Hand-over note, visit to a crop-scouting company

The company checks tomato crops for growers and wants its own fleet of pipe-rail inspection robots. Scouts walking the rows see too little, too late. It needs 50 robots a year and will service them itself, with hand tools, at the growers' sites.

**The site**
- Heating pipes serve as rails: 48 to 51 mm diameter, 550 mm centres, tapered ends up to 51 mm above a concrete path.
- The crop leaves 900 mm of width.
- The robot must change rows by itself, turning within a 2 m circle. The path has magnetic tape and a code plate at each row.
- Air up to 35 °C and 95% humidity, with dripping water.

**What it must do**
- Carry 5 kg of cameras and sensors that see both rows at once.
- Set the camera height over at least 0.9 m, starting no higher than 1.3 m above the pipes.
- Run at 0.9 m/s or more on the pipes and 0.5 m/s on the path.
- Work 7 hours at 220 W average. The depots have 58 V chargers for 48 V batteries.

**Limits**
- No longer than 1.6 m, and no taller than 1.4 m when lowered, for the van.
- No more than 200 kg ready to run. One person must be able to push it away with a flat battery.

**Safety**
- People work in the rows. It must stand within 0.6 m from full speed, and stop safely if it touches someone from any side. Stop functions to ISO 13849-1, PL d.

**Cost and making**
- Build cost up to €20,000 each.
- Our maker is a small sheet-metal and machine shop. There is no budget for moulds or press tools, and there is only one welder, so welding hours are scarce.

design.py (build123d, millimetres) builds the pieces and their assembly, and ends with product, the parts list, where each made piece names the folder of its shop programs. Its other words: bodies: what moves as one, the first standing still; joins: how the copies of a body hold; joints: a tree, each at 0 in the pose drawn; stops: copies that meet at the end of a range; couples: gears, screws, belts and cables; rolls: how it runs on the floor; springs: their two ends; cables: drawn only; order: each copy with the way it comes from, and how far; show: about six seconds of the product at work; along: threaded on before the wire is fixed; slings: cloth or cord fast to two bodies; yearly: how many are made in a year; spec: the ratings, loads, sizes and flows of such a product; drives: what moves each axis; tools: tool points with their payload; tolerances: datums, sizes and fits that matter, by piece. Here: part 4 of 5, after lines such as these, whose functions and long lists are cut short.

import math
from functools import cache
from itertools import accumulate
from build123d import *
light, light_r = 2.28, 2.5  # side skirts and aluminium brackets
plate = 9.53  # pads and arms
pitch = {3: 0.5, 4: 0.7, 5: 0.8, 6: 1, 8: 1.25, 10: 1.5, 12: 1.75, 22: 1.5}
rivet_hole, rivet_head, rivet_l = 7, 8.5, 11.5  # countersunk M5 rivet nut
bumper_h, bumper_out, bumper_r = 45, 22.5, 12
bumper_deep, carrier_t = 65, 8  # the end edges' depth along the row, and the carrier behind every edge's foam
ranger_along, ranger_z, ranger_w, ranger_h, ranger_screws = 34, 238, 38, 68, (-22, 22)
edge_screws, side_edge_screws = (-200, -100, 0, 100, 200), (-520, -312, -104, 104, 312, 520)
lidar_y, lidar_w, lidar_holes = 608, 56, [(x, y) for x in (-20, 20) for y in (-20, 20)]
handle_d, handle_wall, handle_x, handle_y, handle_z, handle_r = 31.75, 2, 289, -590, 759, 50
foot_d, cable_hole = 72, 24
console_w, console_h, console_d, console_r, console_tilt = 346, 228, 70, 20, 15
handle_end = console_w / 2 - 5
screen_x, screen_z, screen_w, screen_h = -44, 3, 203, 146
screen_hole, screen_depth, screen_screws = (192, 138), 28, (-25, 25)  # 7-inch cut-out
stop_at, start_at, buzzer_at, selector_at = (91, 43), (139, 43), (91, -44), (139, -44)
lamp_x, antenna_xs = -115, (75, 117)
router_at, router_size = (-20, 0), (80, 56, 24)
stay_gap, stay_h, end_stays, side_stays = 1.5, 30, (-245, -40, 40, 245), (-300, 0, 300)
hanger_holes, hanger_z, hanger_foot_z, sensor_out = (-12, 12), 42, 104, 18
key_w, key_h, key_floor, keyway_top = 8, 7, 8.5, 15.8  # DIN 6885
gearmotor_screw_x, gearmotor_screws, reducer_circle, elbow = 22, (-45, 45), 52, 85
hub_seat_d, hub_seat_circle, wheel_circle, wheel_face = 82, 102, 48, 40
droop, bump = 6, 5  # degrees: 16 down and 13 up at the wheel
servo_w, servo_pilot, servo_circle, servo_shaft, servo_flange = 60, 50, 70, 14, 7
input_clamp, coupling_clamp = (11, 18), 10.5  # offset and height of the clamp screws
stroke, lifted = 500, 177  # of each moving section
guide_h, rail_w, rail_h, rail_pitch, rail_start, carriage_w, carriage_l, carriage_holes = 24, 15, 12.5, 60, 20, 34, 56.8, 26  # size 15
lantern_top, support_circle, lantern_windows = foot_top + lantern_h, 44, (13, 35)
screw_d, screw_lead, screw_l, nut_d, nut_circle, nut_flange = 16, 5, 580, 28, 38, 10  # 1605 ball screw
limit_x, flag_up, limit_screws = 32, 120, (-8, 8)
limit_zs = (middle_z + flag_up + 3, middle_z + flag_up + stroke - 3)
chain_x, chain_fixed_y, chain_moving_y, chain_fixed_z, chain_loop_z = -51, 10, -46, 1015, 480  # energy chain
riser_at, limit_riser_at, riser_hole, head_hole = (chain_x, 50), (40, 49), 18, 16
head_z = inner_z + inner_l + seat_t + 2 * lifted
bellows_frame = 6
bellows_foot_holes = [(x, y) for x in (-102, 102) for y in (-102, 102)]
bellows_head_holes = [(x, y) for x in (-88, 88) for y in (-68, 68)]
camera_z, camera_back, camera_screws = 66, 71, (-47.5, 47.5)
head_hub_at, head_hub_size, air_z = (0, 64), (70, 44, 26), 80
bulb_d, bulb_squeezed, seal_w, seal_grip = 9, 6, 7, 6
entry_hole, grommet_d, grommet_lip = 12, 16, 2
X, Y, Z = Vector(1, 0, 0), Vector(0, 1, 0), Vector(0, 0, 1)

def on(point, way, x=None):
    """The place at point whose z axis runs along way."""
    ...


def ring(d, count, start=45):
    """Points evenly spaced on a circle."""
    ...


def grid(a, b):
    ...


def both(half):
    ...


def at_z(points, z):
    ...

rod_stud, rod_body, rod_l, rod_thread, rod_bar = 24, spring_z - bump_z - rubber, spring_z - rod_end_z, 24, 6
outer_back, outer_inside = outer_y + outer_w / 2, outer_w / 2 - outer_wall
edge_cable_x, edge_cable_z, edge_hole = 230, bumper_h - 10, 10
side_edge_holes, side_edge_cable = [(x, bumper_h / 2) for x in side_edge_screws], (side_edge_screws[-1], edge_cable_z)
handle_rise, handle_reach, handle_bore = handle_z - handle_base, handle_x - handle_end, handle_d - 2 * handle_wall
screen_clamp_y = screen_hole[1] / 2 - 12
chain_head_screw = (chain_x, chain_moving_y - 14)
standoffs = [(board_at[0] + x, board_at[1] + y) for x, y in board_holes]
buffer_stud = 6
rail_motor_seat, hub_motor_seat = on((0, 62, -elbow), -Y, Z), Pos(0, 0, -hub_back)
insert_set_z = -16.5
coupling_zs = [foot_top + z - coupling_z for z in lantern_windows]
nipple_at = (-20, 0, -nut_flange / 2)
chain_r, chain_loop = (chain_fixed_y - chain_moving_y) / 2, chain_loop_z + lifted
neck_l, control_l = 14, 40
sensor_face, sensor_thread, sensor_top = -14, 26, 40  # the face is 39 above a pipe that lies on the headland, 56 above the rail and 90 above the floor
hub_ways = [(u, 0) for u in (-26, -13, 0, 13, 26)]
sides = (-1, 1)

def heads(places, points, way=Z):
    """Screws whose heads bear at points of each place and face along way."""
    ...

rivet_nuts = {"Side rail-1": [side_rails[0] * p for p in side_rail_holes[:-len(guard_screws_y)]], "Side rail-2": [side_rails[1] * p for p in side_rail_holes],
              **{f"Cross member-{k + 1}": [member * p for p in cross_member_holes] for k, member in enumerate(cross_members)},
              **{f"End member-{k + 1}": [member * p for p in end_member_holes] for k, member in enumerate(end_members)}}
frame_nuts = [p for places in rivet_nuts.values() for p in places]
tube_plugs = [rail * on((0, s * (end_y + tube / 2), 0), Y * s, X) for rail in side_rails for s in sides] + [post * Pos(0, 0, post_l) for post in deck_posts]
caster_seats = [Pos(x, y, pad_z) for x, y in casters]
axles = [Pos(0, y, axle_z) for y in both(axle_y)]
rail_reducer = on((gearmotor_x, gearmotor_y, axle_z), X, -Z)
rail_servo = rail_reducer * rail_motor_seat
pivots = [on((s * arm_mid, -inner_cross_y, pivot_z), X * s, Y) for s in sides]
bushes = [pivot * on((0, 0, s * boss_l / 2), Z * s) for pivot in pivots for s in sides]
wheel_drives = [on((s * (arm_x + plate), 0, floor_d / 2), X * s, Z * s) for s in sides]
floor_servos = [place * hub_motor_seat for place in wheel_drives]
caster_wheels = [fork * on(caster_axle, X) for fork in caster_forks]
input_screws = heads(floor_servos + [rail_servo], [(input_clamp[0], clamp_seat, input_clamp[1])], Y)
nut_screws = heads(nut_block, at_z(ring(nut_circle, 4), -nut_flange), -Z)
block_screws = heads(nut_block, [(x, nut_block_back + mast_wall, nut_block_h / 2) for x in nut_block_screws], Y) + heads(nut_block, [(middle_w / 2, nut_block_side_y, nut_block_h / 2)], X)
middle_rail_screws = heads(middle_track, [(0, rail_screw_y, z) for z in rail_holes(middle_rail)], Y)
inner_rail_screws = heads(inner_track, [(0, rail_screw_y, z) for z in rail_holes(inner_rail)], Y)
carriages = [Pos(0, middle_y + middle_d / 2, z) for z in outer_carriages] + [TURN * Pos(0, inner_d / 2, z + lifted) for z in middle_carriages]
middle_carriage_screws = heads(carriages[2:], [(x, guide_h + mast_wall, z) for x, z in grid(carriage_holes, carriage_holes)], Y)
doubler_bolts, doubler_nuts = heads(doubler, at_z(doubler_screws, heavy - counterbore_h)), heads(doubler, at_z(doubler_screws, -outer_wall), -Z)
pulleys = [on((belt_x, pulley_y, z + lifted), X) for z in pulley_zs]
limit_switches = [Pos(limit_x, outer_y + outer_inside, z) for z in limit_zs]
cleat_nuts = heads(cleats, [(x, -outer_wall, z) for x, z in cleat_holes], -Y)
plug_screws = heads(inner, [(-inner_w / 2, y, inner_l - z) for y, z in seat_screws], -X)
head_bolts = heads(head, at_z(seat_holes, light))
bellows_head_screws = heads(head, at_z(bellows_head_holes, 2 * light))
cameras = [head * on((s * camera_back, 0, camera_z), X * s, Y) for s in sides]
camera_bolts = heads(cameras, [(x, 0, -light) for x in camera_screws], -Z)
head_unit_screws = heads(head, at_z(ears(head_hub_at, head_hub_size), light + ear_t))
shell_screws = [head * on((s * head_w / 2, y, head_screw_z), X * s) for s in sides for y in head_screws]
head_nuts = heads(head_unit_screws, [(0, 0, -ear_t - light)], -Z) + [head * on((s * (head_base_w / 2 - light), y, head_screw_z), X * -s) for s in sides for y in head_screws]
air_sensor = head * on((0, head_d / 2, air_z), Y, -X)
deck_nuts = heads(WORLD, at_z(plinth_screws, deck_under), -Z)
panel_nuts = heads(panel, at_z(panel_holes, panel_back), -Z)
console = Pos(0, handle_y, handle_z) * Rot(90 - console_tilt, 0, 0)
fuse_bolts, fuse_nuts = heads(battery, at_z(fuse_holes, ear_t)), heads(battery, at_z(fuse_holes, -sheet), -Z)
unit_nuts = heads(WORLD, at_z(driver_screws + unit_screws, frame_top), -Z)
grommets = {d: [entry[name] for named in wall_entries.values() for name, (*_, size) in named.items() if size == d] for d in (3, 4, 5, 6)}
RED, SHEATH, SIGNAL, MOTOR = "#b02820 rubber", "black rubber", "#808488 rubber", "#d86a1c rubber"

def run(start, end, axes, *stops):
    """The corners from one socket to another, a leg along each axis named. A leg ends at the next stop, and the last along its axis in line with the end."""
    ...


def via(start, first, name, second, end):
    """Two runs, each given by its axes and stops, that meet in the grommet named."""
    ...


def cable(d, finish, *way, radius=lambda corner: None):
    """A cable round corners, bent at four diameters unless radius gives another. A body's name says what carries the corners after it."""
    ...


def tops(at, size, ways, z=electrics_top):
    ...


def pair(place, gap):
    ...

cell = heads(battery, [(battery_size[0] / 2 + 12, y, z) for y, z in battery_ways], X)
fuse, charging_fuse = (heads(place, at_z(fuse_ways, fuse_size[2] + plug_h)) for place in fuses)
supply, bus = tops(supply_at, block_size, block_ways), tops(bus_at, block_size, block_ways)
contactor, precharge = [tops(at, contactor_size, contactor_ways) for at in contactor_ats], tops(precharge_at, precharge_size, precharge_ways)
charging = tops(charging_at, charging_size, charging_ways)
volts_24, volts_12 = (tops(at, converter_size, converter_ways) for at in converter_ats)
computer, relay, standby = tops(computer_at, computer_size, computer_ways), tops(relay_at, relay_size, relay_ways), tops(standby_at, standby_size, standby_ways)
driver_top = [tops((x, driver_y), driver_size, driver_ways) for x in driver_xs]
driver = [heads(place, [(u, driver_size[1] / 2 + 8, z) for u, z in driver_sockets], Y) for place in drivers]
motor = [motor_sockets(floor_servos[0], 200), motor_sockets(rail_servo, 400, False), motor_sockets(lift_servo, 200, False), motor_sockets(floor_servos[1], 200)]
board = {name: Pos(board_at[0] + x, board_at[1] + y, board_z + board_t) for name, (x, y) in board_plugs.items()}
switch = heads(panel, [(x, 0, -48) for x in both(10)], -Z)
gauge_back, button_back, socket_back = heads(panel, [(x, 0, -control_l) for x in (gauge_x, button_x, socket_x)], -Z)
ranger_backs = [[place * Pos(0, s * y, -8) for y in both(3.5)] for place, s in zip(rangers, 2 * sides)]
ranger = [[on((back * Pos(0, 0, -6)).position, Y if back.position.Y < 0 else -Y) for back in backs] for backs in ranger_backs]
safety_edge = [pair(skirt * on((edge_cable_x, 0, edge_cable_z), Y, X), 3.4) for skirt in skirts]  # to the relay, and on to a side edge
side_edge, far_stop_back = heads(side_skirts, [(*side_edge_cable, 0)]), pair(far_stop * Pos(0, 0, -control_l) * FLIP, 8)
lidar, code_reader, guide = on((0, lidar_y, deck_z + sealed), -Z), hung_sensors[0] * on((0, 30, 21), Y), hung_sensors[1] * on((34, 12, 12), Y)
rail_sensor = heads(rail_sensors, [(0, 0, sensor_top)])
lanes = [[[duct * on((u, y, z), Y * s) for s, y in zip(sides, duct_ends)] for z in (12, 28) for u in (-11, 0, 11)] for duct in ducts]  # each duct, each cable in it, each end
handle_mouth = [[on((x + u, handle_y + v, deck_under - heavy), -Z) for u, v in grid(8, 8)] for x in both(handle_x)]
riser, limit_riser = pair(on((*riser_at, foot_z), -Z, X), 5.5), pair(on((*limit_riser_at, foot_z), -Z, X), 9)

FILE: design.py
head_mouth = pair(Pos(chain_x, chain_moving_y, head_z + light), 5.5)
hub, air = tops(head_hub_at, head_hub_size, hub_ways, head_z + light), air_sensor * on((0, 0, -control_l), -Z)
camera = heads(cameras, [(0, 0, 0)], -Z)
chain_top, chain_low = chain_fixed_z + 20, chain_loop - chain_r


def up_the_handle(mouth, *points):
    """From under the deck, round the handle's bend, to points in the console."""
    x, y, _ = mouth.position
    z = handle_z + abs(x) - handle_x
    return [(x, y, z), (math.copysign(handle_end - 2, x), y, z), *in_console(*points)]


def off_arm(arm, corners):
    """A wheel motor's cable is tied to the arm up to its first bend, and flexes as it passes the pivot."""
    return [arm, *corners[:2], "chassis", *corners[2:]]


def in_console(*points):
    return [console * Pos(*p) for p in points]


def up_the_mast(k):
    """Up the outer section's corner, and through the energy chain, whose loop travels with the middle section."""
    x = riser[k].position.X
    return [(x, riser_at[1], chain_top), (x, chain_fixed_y, chain_top), "middle section", (x, chain_fixed_y, chain_low), (x, chain_moving_y, chain_low), "inner section"]


def handle_bend(corner):
    return handle_r + corner.Z - handle_z if corner.Z > handle_z - handle_r and abs(corner.X) > console_w / 2 else None


def chain_bend(corner):
    return chain_r if abs(corner.Z - chain_low) < 1 else None


contacts_z, screen_socket, router_side = console_d / 2 - control_l, screen_x - 76, router_at[0] - router_size[0] / 2
link_z = contacts_z - 17  # where leads cross behind the contacts

# Supply rails
#   48 V, 40 A fuse beside the battery's socket: fuse, main switch, supply block; 6 mm2 cores. It feeds both converters (7.5 A fuses), the precharge relay (2 A) and the gauge (1 A).
#   58 V charging, 15 A: socket, charging relay, 20 A fuse beside the battery, BMS. The charger feeds the relay's coil through a diode and the plug contact, so the socket is dead without it.
#   48 V drive bus, 50 A: supply block, two contactors in series, bus block; a twin lead to each driver: rail 1.5 mm2 on a 20 A fuse, the others 0.75 mm2 on 10 A.
#     The precharge relay fills the drivers' capacitors through 47 ohm for a second before the contactors close.
#   24 V, 5 A: standby pack's charger; safety relay, and through it the coils, brakes and rangers; controller board, and through it the drivers' logic, screen, router, lamp, buzzer and sensors.
#   12 V, 10 A: computer and camera hub. 5 V by USB: cameras, air sensor with its fan, lidar and code reader.
# Drives, each with one cable for motor and brake and one for the encoder
#   left wheel 5 A (15 peak): driver 1; rail 11 A (30 peak): driver 2; lift 5 A (15 peak): driver 3; right wheel 5 A (15 peak): driver 4. RS-485 runs from the board through all four.
# Stop circuit: both emergency stops, the safety edges, rangers, start button, the selector's push contact and the charging socket's plug contact go straight to the safety relay, which reads the speed from the drivers' encoder repeats.
#   It cuts both torque-off channels and the brakes' 24 V at all four drivers, and drops both contactors: 0.17 s of delay, then 2 m/s2 on wet pipe.
#   After a stop button, an edge, "push" or a charging plug only the start button resets it, and only if both mirror contacts have closed. A ranger's stop ends when its field is clear.
#   Above 0.15 m/s it trips on anything within 0.85 m of the leading rangers: from 1.05 m/s the robot stands after 0.46 m, 0.33 m short of it.
#     Their flat beams look 20 degrees inward and cross the middle 0.24 m ahead; the field lies within 435 of the middle and 120 to 356 above the floor, clear of pipes, floor and gutters.
#   The board slows the robot to 0.15 m/s before that, for the ends of the pipes and for the first 0.3 m after a halt; from that speed an end edge stops it in 5 + 31 mm of the 57 that it gives.
#   The relay holds a turn to 5 degrees a second: no flank moves faster than 57 mm/s, and a side edge, in series with the end edge before it, stops it in 3 + 10.5 mm of its 14.5.
# Brake release: "push" must be held against the selector's spring. It opens the relay's circuit, and feeds the three travel brakes from the standby pack through a third contact of both emergency stops,
#   for 50 minutes in all, even with a flat battery. Letting go or either stop button applies them again. The lift's brake stays on.
# Inputs: limit switches, rail sensors, power button and the selector's mode contact go to the board; guide sensor, screen and the rangers' readings share its second RS-485 line; RS-232 links it to the computer.
#   Cameras, air sensor, lidar, code reader and router go to the computer.
cables = [
    # Supply
    cable(5, RED, *run(cell[0], fuse[0], "xz")),  # battery plus to its fuse
    cable(5, RED, *run(fuse[1], lanes[1][3][1], "zxyzy", 246, 288)[:-1], *run(lanes[1][3][0], switch[1], "yxyxy", -628, 132, -572)[1:]),  # fuse to main switch
    cable(5, SHEATH, *run(cell[1], lanes[1][4][1], "xyzy", 276)[:-1], *via(lanes[1][4][0], ["yzx"], "battery minus", ["xz"], supply[7])[1:]),  # battery minus
    cable(5, RED, *via(switch[0], ["y"], "main switch", ("yzxyz", -475, 239), supply[3])),  # main switch to supply
    cable(5, RED, *run(supply[2], contactor[0][0], "zyz", 252)),  # supply to contactor 1
    cable(5, RED, *run(contactor[0][1], contactor[1][0], "zxz", 252)),  # contactors in series
    cable(5, RED, *run(contactor[1][1], bus[0], "zyz", 252)),  # contactor 2 to bus
    cable(5, SHEATH, *run(supply[0], bus[3], "zxz", 236)),  # minus to bus
    cable(3, RED, *run(supply[1], precharge[0], "zxyzxz", 242, 196, 218)),  # supply to precharge
    cable(3, RED, *run(precharge[1], bus[1], "zxyxz", 234, 184)),  # precharge to bus
    cable(5, SHEATH, *run(bus[6], driver[0][2], "zxyzy", 263, -309)),  # left wheel driver
    cable(6.5, SHEATH, *run(bus[7], driver[1][2], "zyzxy", 275, -293)),  # rail driver
    cable(5, SHEATH, *run(bus[5], driver[2][2], "zyxzy", 263, -309)),  # lift driver
    cable(5, SHEATH, *run(bus[4], driver[3][2], "zyzxzxy", 233, -309, 182, 186)),  # right wheel driver
    cable(5, SHEATH, *run(supply[4], volts_24[0], "zyxyz", 232, -304)),  # 24 V converter
    cable(5, SHEATH, *run(supply[5], volts_12[0], "zyxyz", 244, -300)),  # 12 V converter
    cable(6, SHEATH, *via(socket_back, ("yzxy", -576), "charging socket", ("yzyzxz", -476, 185, 233), charging[0])),  # charging socket, with its plug contact, to the charging relay
    cable(6, SHEATH, *via(charging[1], ["zy"], "charging fuse", ("yxzy", -224), lanes[1][5][0])[:-1], *run(lanes[1][5][1], charging_fuse[0], "yzyxz", 288, 244)[1:]),  # charging relay to its fuse
    cable(6, SHEATH, *run(charging_fuse[1], cell[2], "zx")),  # charging fuse to battery
    cable(4, SHEATH, *run(volts_12[2], computer[1], "zxyxz", 238, -192)),  # computer supply
    cable(4, SHEATH, *run(volts_24[3], board["supply"], "zyxz", 224)),  # board supply
    cable(4, SHEATH, *run(volts_24[2], relay[0], "zxyz", 268)),  # safety relay supply
    cable(3, SHEATH, *run(volts_24[1], standby[2], "zyxyxz", 248, -454, 214)),  # standby pack's charger
    # Motors
    cable(6, MOTOR, *off_arm("left arm", run(motor[0][0], driver[0][0], "xyzxyxy", -80, -176, -24, -224))),  # left wheel motor and brake
    cable(5, SIGNAL, *off_arm("left arm", run(motor[0][1], driver[0][1], "xyzxyxy", -88, -176, -32, -216))),  # left wheel encoder
    cable(6, MOTOR, *run(motor[1][0], driver[1][0], "zyxyxy", -168, 32, -252)),  # rail motor and brake
    cable(5, SIGNAL, *run(motor[1][1], driver[1][1], "zxyxy", 24, -252)),  # rail encoder
    cable(6, MOTOR, *run(motor[2][0], driver[2][0], "yzxzxy", -116, 132, -36)),  # lift motor and brake
    cable(5, SIGNAL, *run(motor[2][1], driver[2][1], "yzxzy", -124, 244)),  # lift encoder
    cable(6, MOTOR, *off_arm("right arm", run(motor[3][0], driver[3][0], "xyzxyxy", 88, -176, 144, -224))),  # right wheel motor and brake
    cable(5, SIGNAL, *off_arm("right arm", run(motor[3][1], driver[3][1], "xyzxyxy", 80, -176, 136, -216))),  # right wheel encoder
    # Stop circuit
    cable(3, SIGNAL, *run(relay[1], board["safety"], "zxzyz", 264, 240)),  # safety state and the rangers' readings
    cable(3, SIGNAL, *run(relay[11], contactor[0][2], "zxyz", 254)),  # contactor 1 coil and mirror contact
    cable(3, SIGNAL, *run(relay[10], contactor[1][2], "zxyxz", 258, 124)),  # contactor 2 coil and mirror contact
    cable(3, SIGNAL, *run(relay[9], precharge[2], "zyxz", 254)),  # precharge coil
    cable(4, SIGNAL, *run(relay[6], driver_top[3][3], "zxyxz", 262, 136)),  # torque off, brake feed and encoder repeats
    cable(4, SIGNAL, *run(driver_top[3][2], driver_top[2][3], "zxz", 258)),  # on to the lift driver
    cable(4, SIGNAL, *run(driver_top[2][2], driver_top[1][3], "zxz", 258)),  # on to the rail driver
    cable(4, SIGNAL, *run(driver_top[1][2], driver_top[0][3], "zxz", 258)),  # on to the left wheel driver
    cable(3, SIGNAL, *via(relay[2], ("zxzy", 267), "near edge", ("yxzyxy", -566, 204, -638), safety_edge[0][0])),  # near safety edge
    cable(3, SIGNAL, *run(safety_edge[0][1], side_edge[1], "yxyx", -544, 362)),  # on to the right side edge
    cable(3, SIGNAL, *via(relay[7], ["zy"], "far edge", ("yxzy", -212), lanes[0][3][0])[:-1], *run(lanes[0][3][1], safety_edge[1][0], "yxyxzy", 292, -356, 554)[1:]),  # far safety edge
    cable(3, SIGNAL, *run(safety_edge[1][1], side_edge[0], "yxyx", 544, -362)),  # on to the left side edge
    cable(4, SIGNAL, *via(relay[3], ("zyxzx", 268, 249), "near rangers", ("xyxy", 317, -612), ranger[1][0]), ranger_backs[1][0]),  # near rangers
    cable(4, SIGNAL, ranger_backs[1][1], *run(ranger[1][1], ranger[0][1], "yxzxzy", -612, 244, 164), ranger_backs[0][1]),  # near rangers, right to left
    cable(4, SIGNAL, *via(relay[8], ("zyzy", 258, -420), "far rangers", ("yzxy", -230), lanes[1][0][0])[:-1], *run(lanes[1][0][1], ranger[2][0], "yxzyxy", 288, 344, 320)[1:], ranger_backs[2][0]),  # far rangers
    cable(4, SIGNAL, ranger_backs[2][1], *run(ranger[2][1], ranger[3][1], "yxy", 548), ranger_backs[3][1]),  # far rangers, right to left
    cable(4, SIGNAL, *via(relay[4], ("zxzy", 284), "near stop", ["yxz"], handle_mouth[1][1])[:-1], *up_the_handle(handle_mouth[1][1], (stop_at[0], -3, -5), (stop_at[0], stop_at[1] - 10, -2)), radius=handle_bend),  # emergency stop on the console
    cable(4, SIGNAL, *via(relay[14], ["zyx"], "far stop", ["xzy"], lanes[1][1][0])[:-1], *run(lanes[1][1][1], far_stop_back[0], "yzxyxz", 282, 224, 217)[1:]),  # far emergency stop
    cable(4, SIGNAL, *via(relay[5], ("zxzy", 268), "start button", ["yxz"], handle_mouth[1][3])[:-1], *up_the_handle(handle_mouth[1][3], (start_at[0], 5, -3), (start_at[0], start_at[1] - 10, -2)), radius=handle_bend),  # start button
    cable(4, SIGNAL, *via(relay[13], ["zy"], "selector", ("yzxyz", -626, 226), handle_mouth[1][0])[:-1], *up_the_handle(handle_mouth[1][0], (selector_at[0], -5, 3), (selector_at[0], selector_at[1] + 10, 3)), radius=handle_bend),  # the selector's contact that opens at push
    cable(3, SIGNAL, *run(charging[2], relay[12], "zxyz", 268)),  # the charging socket's plug contact
    # Brake release
    cable(4, SIGNAL, *via(standby[0], ["zyx"], "near release", ("xyxz", 325), handle_mouth[1][2])[:-1], *up_the_handle(handle_mouth[1][2], (stop_at[0] - 28, 3, 4), (stop_at[0] - 28, stop_at[1], 3), (stop_at[0] - 10, stop_at[1], 3)), radius=handle_bend),  # to the console stop's third contact, and back from the selector
    cable(4, SIGNAL, *in_console((*stop_at, contacts_z), (*stop_at, link_z), (*selector_at, link_z), (*selector_at, contacts_z))),  # on to the selector's contact that closes at push
    cable(3, SIGNAL, *via(standby[1], ["zyx"], "far release", ["xzy"], lanes[1][2][0])[:-1], *run(lanes[1][2][1], far_stop_back[1], "yzyxzyz", 288, 204, 554, 228)[1:]),  # to the far stop's third contact and back
    cable(3, SHEATH, *run(standby[3], driver_top[3][5], "zxzxyzxz", 250, 214, 226, 128, 254)),  # right wheel brake
    cable(3, SHEATH, *run(driver_top[3][4], driver_top[1][5], "zxz", 254)),  # on to the rail brake
    cable(3, SHEATH, *run(driver_top[1][4], driver_top[0][5], "zxz", 254)),  # on to the left wheel brake
    # Control and sensors
    cable(3, SIGNAL, *run(computer[6], board["computer"], "zyxz", 234)),  # RS-232
    cable(3, SIGNAL, *run(board["drivers"], driver_top[0][0], "zyzxyz", 230, -396, 254)),  # driver bus
    cable(3, SIGNAL, *run(driver_top[0][1], driver_top[1][0], "zxz", 254)),  # driver bus
    cable(3, SIGNAL, *run(driver_top[1][1], driver_top[2][0], "zxz", 254)),  # driver bus
    cable(3, SIGNAL, *run(driver_top[2][1], driver_top[3][0], "zxz", 254)),  # driver bus
    cable(4, SIGNAL, *via(computer[2], ["zyx"], "lidar", ["xzy"], lanes[0][4][0])[:-1], *run(lanes[0][4][1], lidar, "yzyxyz", 288, 260, 548)[1:]),  # lidar
    cable(4, SIGNAL, *via(computer[5], ["zy"], "code reader", ("yzxzyz", -624, 150, 88), code_reader)),  # code reader
    cable(3, SIGNAL, *via(board["guide"], ["zx"], "guide sensor", ["xzy"], lanes[0][2][0])[:-1], *run(lanes[0][2][1], guide, "yzyxzyz", 284, 208, 548, 124)[1:]),  # guide sensor
    cable(3, SIGNAL, *via(board["near rail"], ["zy"], "near rail", ("yzyxz", -575, 172), rail_sensor[0])),  # near rail sensor
    cable(3, SIGNAL, *via(board["far rail"], ["zx"], "far rail", ["xzy"], lanes[0][1][0])[:-1], *run(lanes[0][1][1], rail_sensor[1], "yxzyz", 288, 204)[1:]),  # far rail sensor
    cable(3, SIGNAL, *via(board["low limit"], ["zxy"], "low limit", ("yxyz", -33), limit_riser[0])[:-1], limit_switches[0] * Pos(3.5, -9.7, -18)),  # lower limit switch
    cable(3, SIGNAL, *via(board["high limit"], ("zyxzy", 220, -299), "high limit", ["yz"], limit_riser[1])[:-1], (*list(limit_riser[1].position)[:2], limit_zs[0] + 60), limit_switches[1] * Pos(3.5, -9, -60), limit_switches[1] * Pos(3.5, -9, -18)),  # upper limit switch
    # Console and panel
    cable(6, SIGNAL, *via(board["console"], ("zyxy", -485), "screen", ["yxz"], handle_mouth[0][2])[:-1], *up_the_handle(handle_mouth[0][2], (screen_socket, -4, 3)), radius=handle_bend),  # screen and router supply
    cable(5, SIGNAL, *via(computer[7], ["zy"], "Ethernet", ("yxyz", -627), handle_mouth[0][3])[:-1], *up_the_handle(handle_mouth[0][3], (-110, -14, -22), (router_side, -14, -22)), radius=handle_bend),  # Ethernet
    cable(4, SIGNAL, *via(board["panel"], ("zyxy", -501), "lamp", ["yxz"], handle_mouth[0][1])[:-1], *up_the_handle(handle_mouth[0][1], (lamp_x - 29, 5, -3), (lamp_x - 29, 86, 0), (lamp_x - 10, 86, 0)), radius=handle_bend),  # lamp, buzzer and mode
    cable(3, SIGNAL, *via(supply[6], ("zxzy", 273), "gauge", ("yzy", -587), gauge_back)),  # battery gauge
    cable(3, SIGNAL, *via(board["power"], ["zy"], "power button", ("yxy", -587), button_back)),  # power button
    cable(4, SIGNAL, *in_console((lamp_x, console_h / 2 - control_l, 0), (lamp_x, 55, 0), (lamp_x, 30, -11), (lamp_x, buzzer_at[1], -11), (*buzzer_at, link_z), (*buzzer_at, contacts_z))),  # on from the lamp to the buzzer
    cable(3, SHEATH, *in_console((screen_socket + 16, 8, 1), (-92, 8, 1), (-76, 8, -20), (router_side, 8, -20))),  # router supply
    cable(4, SIGNAL, *in_console((selector_at[0] - 10, selector_at[1], 2), (buzzer_at[0] + 10, buzzer_at[1], 2))),  # on to the selector's mode contact
    *[cable(2.5, SHEATH, *in_console((u, router_size[1] / 2, -20), (u, y, -20), (x, y, 0), (x, console_h / 2 - 10, 0))) for x, u, y in zip(antenna_xs, (-10, 8), (84, 68))],  # antennas
    # Head
    cable(5, SHEATH, *via(volts_12[3], ["zy"], "head supply", ("yxyz", -172), riser[0])[:-1], *up_the_mast(0), *run(head_mouth[0], hub[1], "zyzxz", 1486.3, 1528)[1:], radius=chain_bend),  # head supply
    cable(5, SIGNAL, *via(computer[0], ("zxzy", 244), "head data", ("yxzxz", -5, 238), riser[1])[:-1], *up_the_mast(1), *run(head_mouth[1], hub[3], "zxyz", 1518)[1:], radius=chain_bend),  # head data
    cable(3, SIGNAL, "inner section", *run(hub[0], camera[0], "zyzxzx", 1520, 1496, -59)),  # left camera
    cable(3, SIGNAL, "inner section", *run(hub[4], camera[1], "zyx")),  # right camera
    cable(3, SIGNAL, "inner section", *run(hub[2], air, "zyzy", 1512, 34)),  # air sensor
]


# ---- The product ----
BLUE, ORANGE, FRAME, ZINC, ANODISED = "#2d4f8e paint", "#e9663c paint", "black paint", "zinc steel", "aluminium"
S235, DC01, C45, AL_SHEET, AL_BAR, AL_TUBE = "mild steel S235", "steel DC01", "steel C45", "aluminium 5052-H32", "aluminium 6061-T6", "aluminium 6063-T6"


def made(material, finish, *names):
    return {name: {"folder": name.lower().replace(" ", "_"), "material": material, "finish": finish} for name in names}


def standard(size, *names, **more):
    return {name: {"bought": size, **more} for name in names}


def bought(what, finish, grams, material=None, threads=()):
    return {"bought": what, "finish": finish, "grams": grams} | ({"material": material} if material else {}) | ({"threads": list(threads)} if threads else {})


def threads(d, depth, points, way=Z, male=False, step=None):
    """Threads that run from points against way."""
    return [{"male": male, "d": d, "pitch": step or pitch[d], "from": list(p), "to": list(Vector(p) - way * depth)} for p in points]


def motor_threads(seat):
    return threads(5, 11, [(seat * Pos(x, y)).position for x, y in ring(servo_circle, 4)], -Plane(seat).z_dir)


def each(name, places, part=slice(None)):
    """The names of a piece's copies, or of a part of them."""
    return [f"{name}-{k + 1}" for k in range(places if isinstance(places, int) else len(places))][part]


def share(name, count, k):
    """The k-th run of count copies."""
    return each(name, count * (k + 1), slice(count * k, None))


def put(names, way=None, travel=40, **more):
    return {"put": [names] if isinstance(names, str) else names} | ({"from": list(way), "travel": travel} if way else {}) | more


def drive_in(names, places, travel=40):
    """Steps for screws and nuts, each along its own axis; those that go the same way share a step."""
    ways = {}
    for name, place in zip(each(names, places) if isinstance(names, str) else names, places):
        ways.setdefault(tuple(round(v, 4) + 0.0 for v in Plane(place).z_dir), []).append(name)
    return [put(group, way, travel) for way, group in ways.items()]


def group(name, steps, way=None, travel=40):
    return [{"group": name, "steps": steps}, put("@" + name, way, travel)]


input_thread = threads(4, 9, [(input_clamp[0], -0.6, input_clamp[1])], Y)
neck = threads(22, neck_l, [(0, 0, 0)], male=True)
PILLOW, CASTER = "UCP205 pillow block bearing, 25 bore, sealed", "swivel caster 80 x 32, polyurethane, 120 kg"
RAIL_GEAR, WHEEL_GEAR = "right-angle planetary reducer 15:1, size 60, 40 N m", "two-stage planetary wheel reducer 50:1, two sealed ball bearings, 70 N m"
RAIL_MOTOR = "servo motor 48 V 400 W 1.27 N m 3000 rpm, incremental encoder, 1.3 N m brake"
WHEEL_MOTOR = "servo motor 48 V 200 W 0.64 N m 3000 rpm, incremental encoder, 1.3 N m brake"
LIFT_MOTOR = "servo motor 48 V 200 W 0.64 N m 3000 rpm, multi-turn absolute encoder, 1.3 N m brake"
DRIVE_WHEEL, BALL_SCREW, SUPPORT = "drive wheel 200 x 45, polyurethane on aluminium", "ball screw 1605 with flanged nut, ends machined", "FK12 support unit, paired angular-contact bearings with lock nut"
SCREEN, MAIN, STOP = "7-inch touchscreen 24 V 5 W", "rotary main switch 48 V 63 A, sealed case", "emergency stop button, 22 mm, three normally closed contacts in a sealed block"
START, POWER, MODE, LAMP = "push button 22 mm 24 V, start and reset", "metal push button 22 mm 24 V", "selector switch 22 mm 24 V with three contact blocks, automatic and manual latching, push with spring return", "LED signal lamp 24 V 2 W, 22 mm neck"
BELLOWS, ENERGY_CHAIN = "pleated bellows, 40 folds 32 deep, coated polyester cloth on PVC guide and end frames with brass M4 inserts, 2040 extended", "energy chain 12 x 16, R28, with end brackets"
BLACK, GREY = "black plastic", "#9a9ca0 plastic"
STAINLESS = {"finish": "stainless steel", "material": "stainless steel 304"}

pieces = {
    **made(S235, FRAME, "Side rail", "Cross member", "End member", "Bearing pad", "Caster pad", "Gearmotor pad", "Deck stool", "Deck post", "End stay", "Side stay",
           "Mast bearer", "Pivot clevis", "Spring post", "Spring bracket", "Swing arm", "Pivot boss", "Spring tab"),
    **made(S235, ZINC, "Gearmotor bracket", "Sensor hanger", "Rail sensor bracket", "Mast foot", "Mast cleat", "Stop block"),
    **made(C45, ZINC, "Axle", "Wheel hub", "Pivot sleeve", "Spring rod", "Pulley spacer"),
    **made(DC01, BLUE, "Deck", "Deck upstand", "Hatch kerb", "Console skirt", "Far skirt", "Side skirt", "Panel recess", "Service panel"),
    **made(AL_SHEET, BLUE, "Hatch", "Plinth"),
    **made(DC01, ORANGE, "Console face", "Console wall", "Console back"),
    **made(S235, ORANGE, "Handle", "Handle foot", "Console rim"),
    **made(DC01, ZINC, "Battery tray", "Battery strap", "Screen clamp", "Belt keeper"),
    **made(DC01, FRAME, "Chain guard"),
    **made(AL_SHEET, FRAME, "Belly pan"),
    **made(AL_TUBE, ANODISED, "Outer section", "Middle section", "Inner section"),
    **made(AL_BAR, ANODISED, "Screw lantern", "Nut block", "Head seat", "Belt pulley", "Belt clamp", "Belt anchor", "Mast doubler"),
    **made(AL_SHEET, ORANGE, "Head shell", "Head base"),
    **made(AL_SHEET, ANODISED, "Camera bracket", "Electrical plate", "Electrics wall", "Anchor keeper"),
    **made("PETG", BLACK, "Outer cap", "Middle cap"),
    **made("PA6", BLACK, "Rail wheel"),
    **made("acetal (POM)", "white plastic", "Tension shoe"),
    **made("phosphor bronze", "bronze", "Pivot bush"),
    **made("spring steel", ZINC, "Wheel spring"),
    **made("rubber EPDM", "black rubber", "Droop buffer", "Battery pad", "Stop pad", "Foot gasket", "Lidar gasket"),
    **made("foam", "black rubber", "Hatch gasket", "Plinth gasket", "Panel gasket", "Console gasket"),  # closed-cell EPDM sponge
    **made("FR4", "green plastic", "Controller board"),

    **standard("ISO4762 M3x10", "Coupling screw"),
    **standard("ISO4762 M4x10 with thread lock", "Input clamp screw"),
    **standard("ISO4762 M4x12 with thread lock", "Screw bearing bolt", "Middle rail screw", "Inner rail screw"),
    **standard("ISO4762 M4x20 with thread lock", "Stop screw"),
    **standard("ISO4762 M4x30 with thread lock", "Belt clamp screw"),
    **standard("ISO4762 M5x6 with thread lock", "Limit flag"),
    **standard("ISO4762 M5x12 with thread lock", "Rail reducer screw"),
    **standard("ISO4762 M5x16 with thread lock", "Servo screw"),
    **standard("ISO4762 M6x16 with thread lock", "Floor wheel screw"),
    **standard("ISO4762 M6x20 with thread lock", "Wheel reducer screw"),
    **standard("ISO4762 M6x25", "Rail wheel screw"),
    **standard("ISO4762 M8x12 with thread lock", "Caster screw"),
    **standard("ISO4762 M8x16 with thread lock", "Gearmotor bolt", "Cleat bolt"),
    **standard("ISO4762 M8x20", "Shoe screw"),
    **standard("ISO4762 M10x30 with thread lock", "Pillow block bolt"),
    **standard("ISO4762 M10x30", "Mast bolt"),
    **standard("ISO4762 M10x80", "Pivot bolt"),
    **standard("ISO7380 M3x6", "Ranger screw", "Lidar screw", "Board screw"),
    **standard("ISO7380 M3x8", "Limit switch screw"),
    **standard("ISO7380 M3x10", "Middle cap screw"),
    **standard("ISO7380 M4x6", "Bellows foot screw", "Camera screw"),
    **standard("ISO7380 M4x8", "Safety edge screw", "Screen clamp screw", "Head unit screw", "Unit screw", "Fuse screw"),
    **standard("ISO7380 M4x8 with thread lock", "Head shell screw", "Plinth screw", "Panel screw", "Console back screw", **STAINLESS),  # on the covers it also seals the thread
    **standard("ISO7380 M4x10", "Sensor screw", "Bellows head screw", "Energy chain screw"),
    **standard("ISO7380 M4x10 with thread lock", "Middle carriage screw", "Outer wall screw"),
    **standard("ISO7380 M4x10 with thread lock", "Hatch screw", **STAINLESS),
    **standard("ISO7380 M4x12 with thread lock", "Outer carriage screw"),
    **standard("ISO7380 M4x16 with thread lock", "Belt anchor screw"),
    **standard("ISO7380 M5x10 with thread lock", "Doubler screw"),
    **standard("ISO7380 M5x12", "Tray screw", "Strap screw", "Plate screw", "Duct screw"),
    **standard("ISO7380 M5x12 with thread lock", "Underside screw", "Hanger screw", "Nut block screw", "Head seat screw", "Cleat screw"),
    **standard("ISO7380 M5x16 with thread lock", "Lantern screw"),
    **standard("ISO7380 M5x20 with thread lock", "Ball nut screw"),
    **standard("ISO7380 M6x12 with thread lock", "Head bolt"),
    **standard("ISO7380 M6x16 with thread lock", "Deck bolt", **STAINLESS),
    **standard("ISO7380 M8x30 with thread lock", "Pulley screw"),
    **standard("ISO10642 M3x8 with thread lock", "Keeper screw"),
    **standard("ISO10642 M3x10 with nylon patch", "Outer cap screw"),  # liquid thread lock would crack the cap
    **standard("INSERT M3x4", "Cap insert"),
    **standard("ISO2338 3x8", "Middle carriage pin", "Carriage side pin"),
    **standard("ISO2338 3x12", "Outer carriage pin"),
    **standard("ISO4026 M3x8", "Knob set screw"),
    **standard("ISO4026 M6x8 with thread lock", "Bearing set screw", "Sprocket set screw"),
    **standard("ISO4026 M6x12 with thread lock", "Hub set screw"),
    **standard("STUD M4x12", "Router stud"),
    **standard("ISO10511 M4", "Router nut"),
    **standard("ISO7040 M8", "Pulley nut"),
    **standard("ISO7040 M10", "Rod nut", "Droop nut", "Mast nut", "Pivot nut"),
    **standard("ISO4035 M8", "Antenna nut"),
    **standard("ISO7089 M8", "Gearmotor washer", "Cleat washer"),
    **standard("ISO7089 M10", "Pillow block washer", "Pivot washer"),
    **standard("CLINCH M4", "Deck nut", "Panel nut", "Unit nut", "Head nut", "Fuse nut"),
    **standard("CLINCH M5", "Strap nut", "Cleat nut", "Doubler nut"),
    **standard("STANDOFF M3x12", "Standoff"),
    **standard("BEARING 608 sealed C3", "Pulley bearing outer", "Pulley bearing inner"),  # C3 leaves play after the press fit

    "Rivet nut": bought("countersunk blind rivet nut M5", ZINC, 1.7, "steel", threads(5, rivet_l, [(0, 0, 0)])) | {"set": True},
    "Tube plug": bought("ribbed plug for 38.1 square tube", BLACK, 6, "PE"),
    "Cable duct": bought("slotted wiring duct 40 x 40, 400 long", GREY, 110, "PP"),
    "Gasket spacer": bought("spacer ring 4.3 x 8 x 2", "stainless steel", 0.6),
    "Hatch spacer": bought("spacer ring 4.3 x 8 x 3", "stainless steel", 0.9),
    "Droop washer": bought("large washer ISO 7093, 10.5 x 30 x 2.5", ZINC, 12),
    "Hub key": bought("parallel key DIN 6885 A 8 x 7 x 36", "steel", 15),
    "Sprocket key": bought("parallel key DIN 6885 A 8 x 7 x 20", "steel", 8),
    "Pillow block": bought(PILLOW, "#2f4a3c paint", 660, "cast iron"),
    "Pillow block bearing": bought(PILLOW, "steel", 140, threads=threads(6, 4.5, [(-17, 0, insert_set_z)], -X)),
    "Axle sprocket": bought("sprocket 08B-1, 16 teeth, 25 bore with keyway", "blackened steel", 370, threads=threads(6, 25 - keyway_top, [(25, 0, 12)], X)),
    "Motor sprocket": bought("sprocket 08B-1, 16 teeth, 14 bore with keyway", "blackened steel", 450, threads=threads(6, 15.7, [(25, 0, 12)], X)),
    "Long chain": bought("roller chain 08B-1, 12.7 mm pitch, 158 links", "blackened steel", 1400),
    "Short chain": bought("roller chain 08B-1, 12.7 mm pitch, 48 links", "blackened steel", 430),
    "Wear strip": bought("self-adhesive UHMW-PE wear strip 22 x 3, 860 long", "white plastic", 53, "PE"),
    "Rail reducer": bought(RAIL_GEAR, "aluminium", 1500, threads=threads(5, 10, at_z(ring(reducer_circle, 4), 0)) + motor_threads(rail_motor_seat)),
    "Rail reducer output": bought(RAIL_GEAR, "steel", 320),
    "Rail reducer input": bought(RAIL_GEAR, "steel", 110, threads=input_thread),
    "Rail servo": bought(RAIL_MOTOR, "black paint", 1450),
    "Rail servo rotor": bought(RAIL_MOTOR, "steel", 320),
    "Wheel reducer": bought(WHEEL_GEAR, "steel", 2150, threads=threads(6, 12, at_z(ring(hub_seat_circle, 6, 0), 12)) + motor_threads(hub_motor_seat)),
    "Wheel reducer output": bought(WHEEL_GEAR, "steel", 550, threads=threads(6, 12, at_z(ring(wheel_circle, 6, 0), wheel_face))),
    "Wheel reducer input": bought(WHEEL_GEAR, "steel", 120, threads=input_thread),
    "Wheel servo": bought(WHEEL_MOTOR, "black paint", 1150),
    "Wheel servo rotor": bought(WHEEL_MOTOR, "steel", 220),
    "Floor wheel": bought(DRIVE_WHEEL, "aluminium", 730),
    "Floor tyre": bought(DRIVE_WHEEL, "#2a2422 rubber", 470, "TPU"),
    "Caster plate": bought(CASTER, ZINC, 300),
    "Caster fork": bought(CASTER, "#8c7a48 paint", 280),
    "Caster wheel": bought(CASTER, "#2a2422 rubber", 220, "TPU"),
    "Code reader": bought("2D code reader 5 V 1 W, USB", GREY, 110, threads=threads(4, 10, [(x, 0, 0) for x in hanger_holes], -Z)),
    "Guide sensor": bought("magnetic guide sensor 24 V 1 W, RS-485", "#b89a2a plastic", 160, threads=threads(4, 10, [(x, 0, 0) for x in hanger_holes], -Z)),
    "Rail sensor": bought("ultrasonic proximity sensor M12, 24 V, 20 to 150 mm range", "nickel", 20, threads=threads(12, sensor_thread - sensor_face, [(0, 0, sensor_thread)], male=True, step=1)),
    "Rail sensor nut": bought("thin nut M12 x 1", "nickel", 4, threads=threads(12, 4, [(0, 0, 4)], step=1)),
    "Lift servo": bought(LIFT_MOTOR, "black paint", 1150),
    "Lift servo rotor": bought(LIFT_MOTOR, "steel", 220),
    "Coupling": bought("clamping jaw coupling 30 x 40, bores 14 and 10, 12 N m", "aluminium", 60, threads=threads(3, 9, [(coupling_clamp, -0.6, z) for z in coupling_zs], Y)),
    "Screw bearing housing": bought(SUPPORT, "blackened steel", 190),
    "Screw bearing rings": bought(SUPPORT, "steel", 100, threads=threads(12, 12, [(0, 0, -18)], step=1)),
    "Ball screw": bought(BALL_SCREW, "steel", 880, threads=threads(12, 16, [(0, 0, -26)], male=True, step=1)),
    "Ball nut": bought(BALL_SCREW, "steel", 240, threads=threads(6, 7, [nipple_at], -X)),
    "Grease nipple": bought("flush grease nipple DIN 3405 A M6", ZINC, 2, threads=threads(6, 5, [(0, 0, 0)], male=True)),
    "Middle guide rail": bought("profile rail size 15, 755 long", "steel", 945),
    "Inner guide rail": bought("profile rail size 15, 630 long", "steel", 790),
    "Guide carriage": bought("profile rail carriage size 15, EGH15CA pattern, with built-in lubricant pads", "steel", 150, threads=threads(4, 6.5, [(x, guide_h, z) for x, z in grid(carriage_holes, carriage_holes)], Y)),
    "End buffer": bought("rubber buffer 15 x 15, 70 Shore A, with M4 x 6 stud", "black rubber", 6, "rubber NR", threads(4, buffer_stud, [(0, 0, 0)], male=True)),
    **{f"{place} cable bush": bought(f"nylon cable bush for a {d} hole", BLACK, round(d / 40, 1), "PA6") for place, d in (("Stool", cable_hole), ("Mast", riser_hole), ("Head", head_hole), ("Skirt", edge_hole), ("Handle", handle_bore))},
    **{f"Grommet {d} mm": bought(f"snap-in sealing grommet IP67 for a {entry_hole} hole and a {d} mm cable", "#9a9ca0 rubber", 0.7, "rubber EPDM") for d in grommets},
    "Wall seal": bought(f"push-on edge seal for 1 to 2 mm sheet with a {bulb_d} mm sponge bulb, 1620 long, ends bonded", "black rubber", 110, "rubber EPDM"),
    "Lift belt": bought("toothed belt AT5, 10 wide, high-flex steel cord, 1430 endless", BLACK, 50, "TPU"),
    "Limit switch": bought("inductive limit switch 18 x 18 x 36, 24 V", "#e0b020 plastic", 35, threads=threads(3, 8, [(0, 0, z) for z in limit_screws], Y)),
    "Energy chain": bought(ENERGY_CHAIN, BLACK, 125, "PA6-GF30", threads(4, 10, [(-outer_inside - chain_x, chain_fixed_y + 10, chain_fixed_z - u) for u in (6, 20)], -X)),
    "Energy chain end": bought(ENERGY_CHAIN, BLACK, 6, "PA6-GF30", threads(4, 10, [(0, chain_head_screw[1], 0)])),
    "Bellows": bought(BELLOWS, "#1e1c1a fabric", 1390, "fabric"),
    "Bellows foot frame": bought(BELLOWS, "#1e1c1a plastic", 240, "PVC", threads(4, bellows_frame, at_z(bellows_foot_holes, bellows_frame))),
    "Bellows head frame": bought(BELLOWS, "#1e1c1a plastic", 110, "PVC", threads(4, bellows_frame, at_z(bellows_head_holes, bellows_frame))),

    "Camera": bought("colour and depth camera 5 V 3 W, USB 3", GREY, 120, threads=threads(4, 6, [(x, 0, 0) for x in camera_screws], -Z)),
    "Camera hub": bought("USB 3 hub and extender 12 V 2 W", BLACK, 120),
    "Air sensor": bought("temperature, humidity and CO2 probe in a fan-aspirated radiation shield, 5 V 1 W, USB, 22 mm neck", "white plastic", 130, threads=neck),
    "Camera window": bought("glass pane 132 x 46 x 3", "clear", 45, "glass"),
    "Vent plug": bought("pressure vent plug M12 x 1.5", "#d85a34 plastic", 4, threads=threads(12, 8, [(0, 0, 0)], male=True, step=1.5)),
    "Vent nut": bought("gland lock nut M12 x 1.5", GREY, 1, threads=threads(12, 4, [(0, 0, 4)], step=1.5)),
    "Safety edge": bought("safety contact bumper 24 V, 65 deep, switches within 5, EPDM-skinned foam on an aluminium carrier, made to shape", "#232323 rubber", 1100, "rubber EPDM", threads(4, carrier_t, [(x, 0, bumper_h / 2) for x in edge_screws], Y)),
    "Side safety edge": bought("safety contact edge 24 V with end resistor, 22.5 deep, switches within 3, EPDM on an aluminium carrier, 1080 long", "#232323 rubber", 750, "rubber EPDM", threads(4, carrier_t, at_z(side_edge_holes, 0))),
    "Ultrasonic ranger": bought("waterproof ultrasonic safety ranger 24 V, PL d, 30 degree angled face, beam 60 wide and 16 high, two switching outputs and RS-485", "#26282a plastic", 80, threads=threads(3, 6, [(0, y, 0) for y in ranger_screws], -Z)),
    "Lidar": bought("2D navigation lidar 5 V 3 W, USB", BLACK, 190, threads=threads(3, 8, at_z(lidar_holes, 0), -Z)),
    "Battery gauge": bought("potted battery gauge 48 V, snap-in", "#1c1c1c plastic", 40, "ABS"),
    "Power button": bought(POWER, "stainless steel", 35, threads=neck),
    "Power button cap": bought(POWER, "stainless steel", 5),
    "Main switch": bought(MAIN, BLACK, 150, threads=threads(22, 5, [(0, 0, 5)], male=True)),
    "Main switch plate": bought("front plate and nut M22 x 1.5 of the main switch", GREY, 8, threads=threads(22, 5, [(0, 0, 5)])),
    "Main switch knob": bought("knob of the main switch", BLACK, 8, threads=threads(3, 9, [(0, -12, 9)], -Y)),
    "Charging socket": bought("sealed charging socket 58 V 15 A with cap and plug contact, 22 mm", "#2a2e38 plastic", 30, threads=neck),
    "Touchscreen": bought(SCREEN, "#bdbcc2 plastic", 520, threads=threads(4, 8, [(x, y, -screen_depth) for x in screen_screws for y in both(screen_clamp_y)], -Z)),
    "Touchscreen gasket": bought(SCREEN, "black rubber", 2, "foam"),
    "Touchscreen frame": bought(SCREEN, "#77767c plastic", 10),
    "Touchscreen glass": bought(SCREEN, "#b2b3ba plastic", 70),
    "Emergency stop": bought(STOP, "#e0a020 plastic", 50, threads=neck),
    "Emergency stop mushroom": bought(STOP, "#c8322c plastic", 12),
    "Start button": bought(START, "chrome", 45, threads=neck),
    "Start button cap": bought(START, "#4f9a6a plastic", 3),
    "Buzzer": bought("panel buzzer 24 V, 22 mm", "#3a2622 plastic", 20, threads=neck),
    "Mode selector": bought(MODE, "chrome", 50, threads=neck),
    "Mode selector knob": bought(MODE, BLACK, 6),
    "Signal lamp": bought(LAMP, "#d9c8c8 plastic", 60, threads=neck),
    "Signal lamp dome": bought(LAMP, "white plastic", 15),
    "Ring nut": bought("ring nut M22 x 1.5", BLACK, 3, threads=threads(22, 5, [(0, 0, 5)])),
    "Antenna": bought("Wi-Fi antenna with M8 bulkhead", BLACK, 15, threads=threads(8, 10, [(0, 0, 0)], male=True)),
    "Router": bought("Wi-Fi router 24 V 3 W", GREY, 140),
    "Battery": bought("lithium iron phosphate battery 48 V 40 Ah with BMS protection and thermistor, two handles and touch-proof sockets", "#24303c paint", 19000),
    "Servo driver": bought("servo driver 48 V 15 A, 35 A peak, RS-485, with safe torque off, encoder repeat, brake output and brake release input", "#303438 paint", 330),
    "Fuse": bought("sealed fuse holder with 58 V 40 A fuse", BLACK, 60),
    "Charging fuse": bought("sealed two-pole fuse holder with 58 V 20 A fuse", BLACK, 60),
    "Terminal block": bought("two-pole distribution terminal block 100 A, with a 58 V blade fuse in each branch", GREY, 110),
    "Contactor": bought("DC contactor 48 V 50 A, coil 24 V 2 W with diode, mirror contact", BLACK, 190),
    "Precharge relay": bought("precharge relay 48 V with 47 ohm 25 W resistor, coil 24 V", "aluminium", 80),
    "Charging relay": bought("two-pole DC relay 58 V 30 A with a 48 to 60 V coil, and through terminals for a signal pair", BLACK, 90),
    "Standby pack": bought("NiMH standby pack 24 V 0.8 Ah with charger and 2 A fuse", BLACK, 340),
    "Converter 24 V": bought("DC-DC converter 48 V to 24 V 5 A", "aluminium", 280),
    "Converter 12 V": bought("DC-DC converter 48 V to 12 V 10 A", "aluminium", 280),
    "Computer": bought("fanless industrial computer 12 V 25 W with inertial sensor", "#3a3d42 paint", 1100),
    "Safety relay": bought("configurable two-channel safety relay 24 V, PL d, with speed monitor, monitored reset and 2 A outputs", "#e0b020 plastic", 260),
}
pieces["Bump buffer"] = dict(pieces["Droop buffer"])
pieces["Spring bracket"]["threads"] = threads(10, plate, [(0, 0, plate)])
pieces["Spring rod"]["threads"] = threads(10, rod_stud - 3.15, [(0, 0, rod_stud)], male=True) + threads(10, rod_thread, [(0, 0, -rod_l)], -Z, male=True)


def numbered(k, *names):
    return [f"{name}-{k + 1}" for name in names]


def axle_body(k):
    pairs = [copy for name in ("Hub key", "Wheel hub", "Rail wheel", "Hub set screw", "Pillow block bearing", "Bearing set screw") for copy in share(name, 2, k)]
    sprocket = [copy for n in ((0, 2), (1,))[k] for copy in numbered(n, "Sprocket key", "Axle sprocket", "Sprocket set screw")]
    return numbered(k, "Axle") + pairs + share("Rail wheel screw", 8, k) + sprocket


hands, caster_names = ("left", "right"), ("near left", "near right", "far left", "far right")
bodies = {
    "chassis": each("Side rail", 2),
    "near axle": axle_body(0),
    "far axle": axle_body(1),
    "rail output": ["Rail reducer output-1", "Motor sprocket-1", "Sprocket set screw-4"],
    "rail rotor": ["Rail servo rotor-1", "Rail reducer input-1", "Input clamp screw-3"],
    **{f"{hand} arm": numbered(k, "Swing arm", "Pivot boss", "Spring tab", "Wheel reducer", "Wheel servo") + share("Pivot bush", 2, k) + share("Wheel reducer screw", 6, k) + share("Servo screw", 4, k) for k, hand in enumerate(hands)},
    **{f"{hand} wheel": numbered(k, "Wheel reducer output", "Floor wheel", "Floor tyre") + share("Floor wheel screw", 6, k) for k, hand in enumerate(hands)},
    **{f"{hand} rotor": numbered(k, "Wheel servo rotor", "Wheel reducer input", "Input clamp screw") for k, hand in enumerate(hands)},
    **{f"{name} fork": numbered(k, "Caster fork") for k, name in enumerate(caster_names)},
    **{f"{name} caster": numbered(k, "Caster wheel") for k, name in enumerate(caster_names)},
    "lift screw": ["Ball screw-1", "Screw bearing rings-1", "Coupling-1", "Lift servo rotor-1", *each("Coupling screw", 2)],
    "middle section": ["Middle section-1", "Nut block-1", "Ball nut-1", "Grease nipple-1", "Middle guide rail-1", "Guide carriage-3", "Guide carriage-4", "End buffer-3", "End buffer-4", "Stop block-1", "Stop pad-1", "Stop screw-1", "Stop screw-2", "Pulley nut-1", "Lift belt-1", "Limit flag-1",
                       "Middle cap-1", *each("Cap insert", 2), *each("Middle cap screw", 2), *share("Carriage side pin", 2, 1),
                       *each("Ball nut screw", nut_screws), *each("Nut block screw", block_screws), *each("Middle rail screw", middle_rail_screws), *each("Middle carriage screw", middle_carriage_screws),
                       *each("Middle carriage pin", 2), *each("Pulley bearing inner", 2), *each("Pulley spacer", 2), *each("Pulley screw", 2)],
    "lower pulley": numbered(0, "Belt pulley", "Pulley bearing outer"),
    "upper pulley": numbered(1, "Belt pulley", "Pulley bearing outer"),
    "inner section": ["Inner section-1", "Inner guide rail-1", "Stop block-2", "Stop pad-2", "Stop screw-3", "Stop screw-4", "Belt clamp-1", "Belt keeper-1", "Head seat-1", "Head base-1", "Head shell-1", "Head cable bush-1", "Bellows head frame-1", "Energy chain end-1", "Energy chain screw-1", "Camera hub-1", "Air sensor-1", "Ring nut-8", "Vent plug-1", "Vent nut-1",
                      *each("Inner rail screw", inner_rail_screws), *each("Belt clamp screw", 2), *each("Keeper screw", 2), *each("Head seat screw", plug_screws), *each("Head bolt", head_bolts),
                      *each("Bellows head screw", bellows_head_screws), *each("Camera bracket", 2), *each("Camera", 2), *each("Camera screw", camera_bolts), *each("Camera window", 2),
                      *each("Head unit screw", head_unit_screws), *each("Head shell screw", shell_screws), *each("Head nut", head_nuts)],
}

skirt_names = ["Console skirt-1", "Far skirt-1"]
joins = [
    # MIG: frame and swing arms
    *[[member, rail, "weld"] for member in each("Cross member", 4) + each("End member", 2) for rail in each("Side rail", 2)],
    *[[f"{name}-{k + 1}", f"Side rail-{k % 2 + 1}", "weld"] for name in ("Bearing pad", "Deck stool") for k in range(4)],
    *[[f"{name}-{k + 1}", f"End member-{k // 2 + 1}", "weld"] for name in ("Caster pad", "Deck stool") for k in range(4)],
    *[[f"Deck post-{k + 1}", f"Cross member-{k // 2 + 2}", "weld"] for k in range(4)],
    *[[stay, f"{member}-{k + 1}", "weld"] for name, member, places in (("End stay", "End member", end_stays), ("Side stay", "Side rail", side_stays)) for k in (0, 1) for stay in share(name, len(places), k)],
    *[["Gearmotor pad-1", member, "weld"] for member in each("Cross member", 2)],
    *[[bearer, f"Cross member-{n}", "weld"] for bearer in each("Mast bearer", 2) for n in (2, 3)],
    *[[copy, "Cross member-2", "weld"] for copy in each("Pivot clevis", 2)],
    *[[f"Spring post-{n}", other, "weld"] for n in (1, 2) for other in ("Cross member-3", f"Spring bracket-{n}")],
    *[[*numbered(k, name, "Swing arm"), "weld"] for name in ("Pivot boss", "Spring tab") for k in (0, 1)],
    # TIG, ground flush: body shell, handle and console
    *[[copy, "Deck-1", "weld"] for copy in skirt_names + each("Side skirt", 2) + each("Hatch kerb", 2) + ["Deck upstand-1"]],
    *[[end, side, "weld"] for end in skirt_names for side in each("Side skirt", 2)],
    ["Electrics wall-1", "Electrical plate-1", "weld"],  # TIG, tight all round
    ["Panel recess-1", "Console skirt-1", "weld"], ["Console face-1", "Console wall-1", "weld"], ["Console rim-1", "Console wall-1", "weld"],
    *[[f"Handle-{n}", other, "weld"] for n in (1, 2) for other in ("Console wall-1", f"Handle foot-{n}")],
    *[[nut, host, "crimp"] for nut, host in zip(each("Rivet nut", frame_nuts), [host for host, places in rivet_nuts.items() for _ in places])],
    *[[plug, host, "press"] for plug, host in zip(each("Tube plug", tube_plugs), sorted(2 * each("Side rail", 2)) + each("Deck post", 4))],  # ribs grip the bore
    *[[f"Pivot bush-{k + 1}", f"Pivot boss-{k // 2 + 1}", "press"] for k in range(4)],
    *[[*numbered(k, "Pulley bearing outer", "Belt pulley"), "press"] for k in (0, 1)],
    *[[*numbered(k, name, "Spring rod"), "press"] for name in ("Bump buffer", "Droop buffer") for k in (0, 1)],
    ["Ball screw-1", "Coupling-1", "clamp"], ["Lift servo rotor-1", "Coupling-1", "clamp"],
    *[[*numbered(k, f"{axis} servo rotor", f"{axis} reducer input"), "clamp"] for axis, k in (("Rail", 0), ("Wheel", 0), ("Wheel", 1))],
    *[[copy, host, "press"] for host, copies in (("Deck-1", each("Deck nut", deck_nuts)), ("Panel recess-1", each("Panel nut", panel_nuts)), ("Console back-1", each("Router stud", 2)),
                                                 ("Electrical plate-1", each("Unit nut", unit_nuts)), ("Head base-1", each("Head nut", head_nuts)),
                                                 ("Middle section-1", each("Middle carriage pin", 2) + share("Carriage side pin", 2, 1)), ("Mast doubler-1", each("Outer carriage pin", 2)),
                                                 ("Outer section-1", each("Carriage side pin", 2)), ("Middle cap-1", each("Cap insert", 2)),
                                                 ("Battery tray-1", each("Strap nut", 2) + each("Fuse nut", fuse_nuts)), ("Outer section-1", each("Cleat nut", cleat_nuts) + each("Doubler nut", doubler_nuts)), ("Electrical plate-1", each("Standoff", standoffs))) for copy in copies],
    # Bonded with elastic adhesive
    *[[*numbered(k, *names), "glue"] for names in (("Stop pad", "Stop block"), ("Handle cable bush", "Handle")) for k in (0, 1)],
    ["Battery pad-1", "Battery strap-1", "glue"], ["Wear strip-1", "Chain guard-1", "glue"],
    *[[copy, "Head shell-1", "glue"] for copy in each("Camera window", 2)],
    *[[bush, host, "glue"] for k in (0, 1) for bush, host in (numbered(k, "Stool cable bush", "Deck stool"), (f"Mast cable bush-{k + 1}", "Mast foot-1"), (f"Skirt cable bush-{k + 1}", skirt_names[k]), (f"Skirt cable bush-{k + 3}", f"Side skirt-{k + 1}"))],
    ["Head cable bush-1", "Head base-1", "glue"],
    # As bought
    ["Bellows-1", "Bellows foot frame-1", "glue"], ["Bellows-1", "Bellows head frame-1", "glue"],  # the cloth is heat-welded to its frames
    ["Energy chain-1", "Energy chain end-1", "press"],  # the end link snaps onto the last link's pins
    *[[*numbered(k, "Emergency stop mushroom", "Emergency stop"), "press"] for k in (0, 1)],
    ["Battery gauge-1", "Service panel-1", "snap"], ["Wall seal-1", "Electrics wall-1", "clamp"],
    *[[copy, "Electrics wall-1", "snap"] for d, places in grommets.items() for copy in each(f"Grommet {d} mm", places)],
]


def hinge(name, parent, place, axis, **more):
    return {"name": name, "type": "hinge", "on": parent, "moves": more.pop("moves", name), "at": list(place.position), "axis": list(axis), **more}


travel = [-lifted, stroke - lifted]
joints = [
    hinge("near axle", "chassis", axles[0], X), hinge("far axle", "chassis", axles[1], X),
    hinge("rail output", "chassis", rail_reducer, X), hinge("rail rotor", "chassis", rail_servo, Y),
    *[joint for k, hand in enumerate(hands) for joint in (hinge(f"{hand} swing", "chassis", pivots[k], X, moves=f"{hand} arm", range=[-droop, bump]),
                                                          hinge(f"{hand} wheel", f"{hand} arm", wheel_drives[k], X), hinge(f"{hand} rotor", f"{hand} arm", floor_servos[k], X))],
    *[joint for k, name in enumerate(caster_names) for joint in (hinge(f"{name} swivel", "chassis", caster_seats[k], Z, moves=f"{name} fork"), hinge(f"{name} caster", f"{name} fork", caster_wheels[k], X))],
    {"name": "lift", "type": "slide", "on": "chassis", "moves": "middle section", "at": list(carriages[1].position), "axis": [0, 0, 1], "range": travel},
    {"name": "top stage", "type": "slide", "on": "middle section", "moves": "inner section", "at": list(carriages[3].position), "axis": [0, 0, 1], "range": travel},
    hinge("lift screw", "chassis", Pos(0, 0, lantern_top), Z),  # the lift servo's rotor turns with it
    hinge("lower pulley", "middle section", pulleys[0], X), hinge("upper pulley", "middle section", pulleys[1], X),
]

couples = [
    {"follows": "far axle", "drive": "near axle", "between": ["Axle sprocket-2", "Axle sprocket-1"], "ratio": 1, "belt": "Long chain-1"},
    {"follows": "rail output", "drive": "near axle", "between": ["Motor sprocket-1", "Axle sprocket-3"], "ratio": 1, "belt": "Short chain-1"},
    {"follows": "rail rotor", "drive": "rail output", "ratio": 15, "between": ["Rail reducer input-1", "Rail reducer output-1"], "unit": True},
    *[{"follows": f"{hand} rotor", "drive": f"{hand} wheel", "ratio": 50, "between": numbered(k, "Wheel reducer input", "Wheel reducer output"), "unit": True} for k, hand in enumerate(hands)],
    {"follows": "lift screw", "drive": "lift", "ratio": -360 / screw_lead, "between": ["Ball screw-1", "Ball nut-1"], "unit": True},
    {"follows": "top stage", "drive": "lift", "ratio": 1, "between": ["Belt clamp-1", "Lift belt-1"]},  # no gearing: one run of the belt is anchored to the outer section, the other clamped to the inner
    {"follows": "lower pulley", "drive": "upper pulley", "between": ["Belt pulley-1", "Belt pulley-2"], "belt": "Lift belt-1"},  # both idlers turn with the lift, 2.3 degrees a millimetre
]


def axle_steps(k):
    steps = [put(f"Axle-{k + 1}")]
    if k == 0:
        steps += [put("Sprocket key-3", Z), put("Axle sprocket-3", X, 320), put("Sprocket set screw-3", Z)]
    steps += [put(share("Hub key", 2, k), Z)]
    for n, s in zip((2 * k, 2 * k + 1), sides):
        steps += group(f"roller {n + 1}", [put(f"Rail wheel-{n + 1}"), put(f"Wheel hub-{n + 1}", X * -s), put(share("Rail wheel screw", 4, n), X * -s)], X * s, 280)
        steps += [put(f"Hub set screw-{n + 1}", -Z), put(numbered(n, "Pillow block", "Pillow block bearing"), X * s, 80), put(f"Bearing set screw-{n + 1}", -Z)]
    return steps + [put(f"Sprocket key-{k + 1}", Z), put(f"Axle sprocket-{k + 1}", X), put(f"Sprocket set screw-{k + 1}", Z)]


def arm_steps(k, s):
    return [put(f"Swing arm-{k + 1}"), put(f"Pivot boss-{k + 1}", X * s), put(f"Spring tab-{k + 1}", X * -s), *drive_in(share("Pivot bush", 2, k), bushes[2 * k:2 * k + 2]), put(f"Pivot sleeve-{k + 1}", X * s, 60),
            put(numbered(k, "Wheel reducer", "Wheel reducer output", "Wheel reducer input"), X * s, 60), put(share("Wheel reducer screw", 6, k), X * -s),
            put(numbered(k, "Wheel servo", "Wheel servo rotor"), X * -s), put(share("Servo screw", 4, k), X * -s, 120), *drive_in(numbered(k, "Input clamp screw"), [input_screws[k]], 80),
            put(numbered(k, "Floor wheel", "Floor tyre"), X * s, 60), put(share("Floor wheel screw", 6, k), X * s)]


def stop_steps(k, way):
    return [*group(f"stop {k + 1}", [put(f"Stop block-{k + 1}"), put(f"Stop pad-{k + 1}", Z)], way), put(share("Stop screw", 2, k), way)]


def carriage_steps(section, first, way, travel):
    """A pin, the carriage that slides down onto it, and its screws; the lower one first."""
    return [step for k in (0, 1) for step in (put(f"{section} carriage pin-{k + 1}", way), put(f"Guide carriage-{first + k + 1}", Z, travel), put(share(f"{section} carriage screw", 4, k), way))]


def nuts_inside(name, places, along):
    """Clinch nuts that come in through a tube's end."""
    return [put(copy, path=[list(Plane(place).z_dir * 6), [0, 0, along]]) for copy, place in zip(each(name, places), places)]


front, up = Plane(console).z_dir, Plane(console).y_dir
frame_steps = [put("Side rail-1"), put(each("Cross member", 4) + each("End member", 2), X), put("Side rail-2", X), put(each("Bearing pad", 4) + each("Caster pad", 4) + each("Pivot clevis", 2) + ["Gearmotor pad-1"], -Z),
               put(each("Spring post", 2), Z), put(each("Spring bracket", 2), Z), put(each("Mast bearer", 2) + each("Deck stool", 4) + each("Deck post", 4), Z),
               *[put(share(name, len(places), k), way * s) for name, places, way in (("End stay", end_stays, Y), ("Side stay", side_stays, X)) for k, s in enumerate(sides)],
               put(each("Stool cable bush", 2), -Z), *drive_in("Rivet nut", frame_nuts, 20), *drive_in("Tube plug", tube_plugs)]
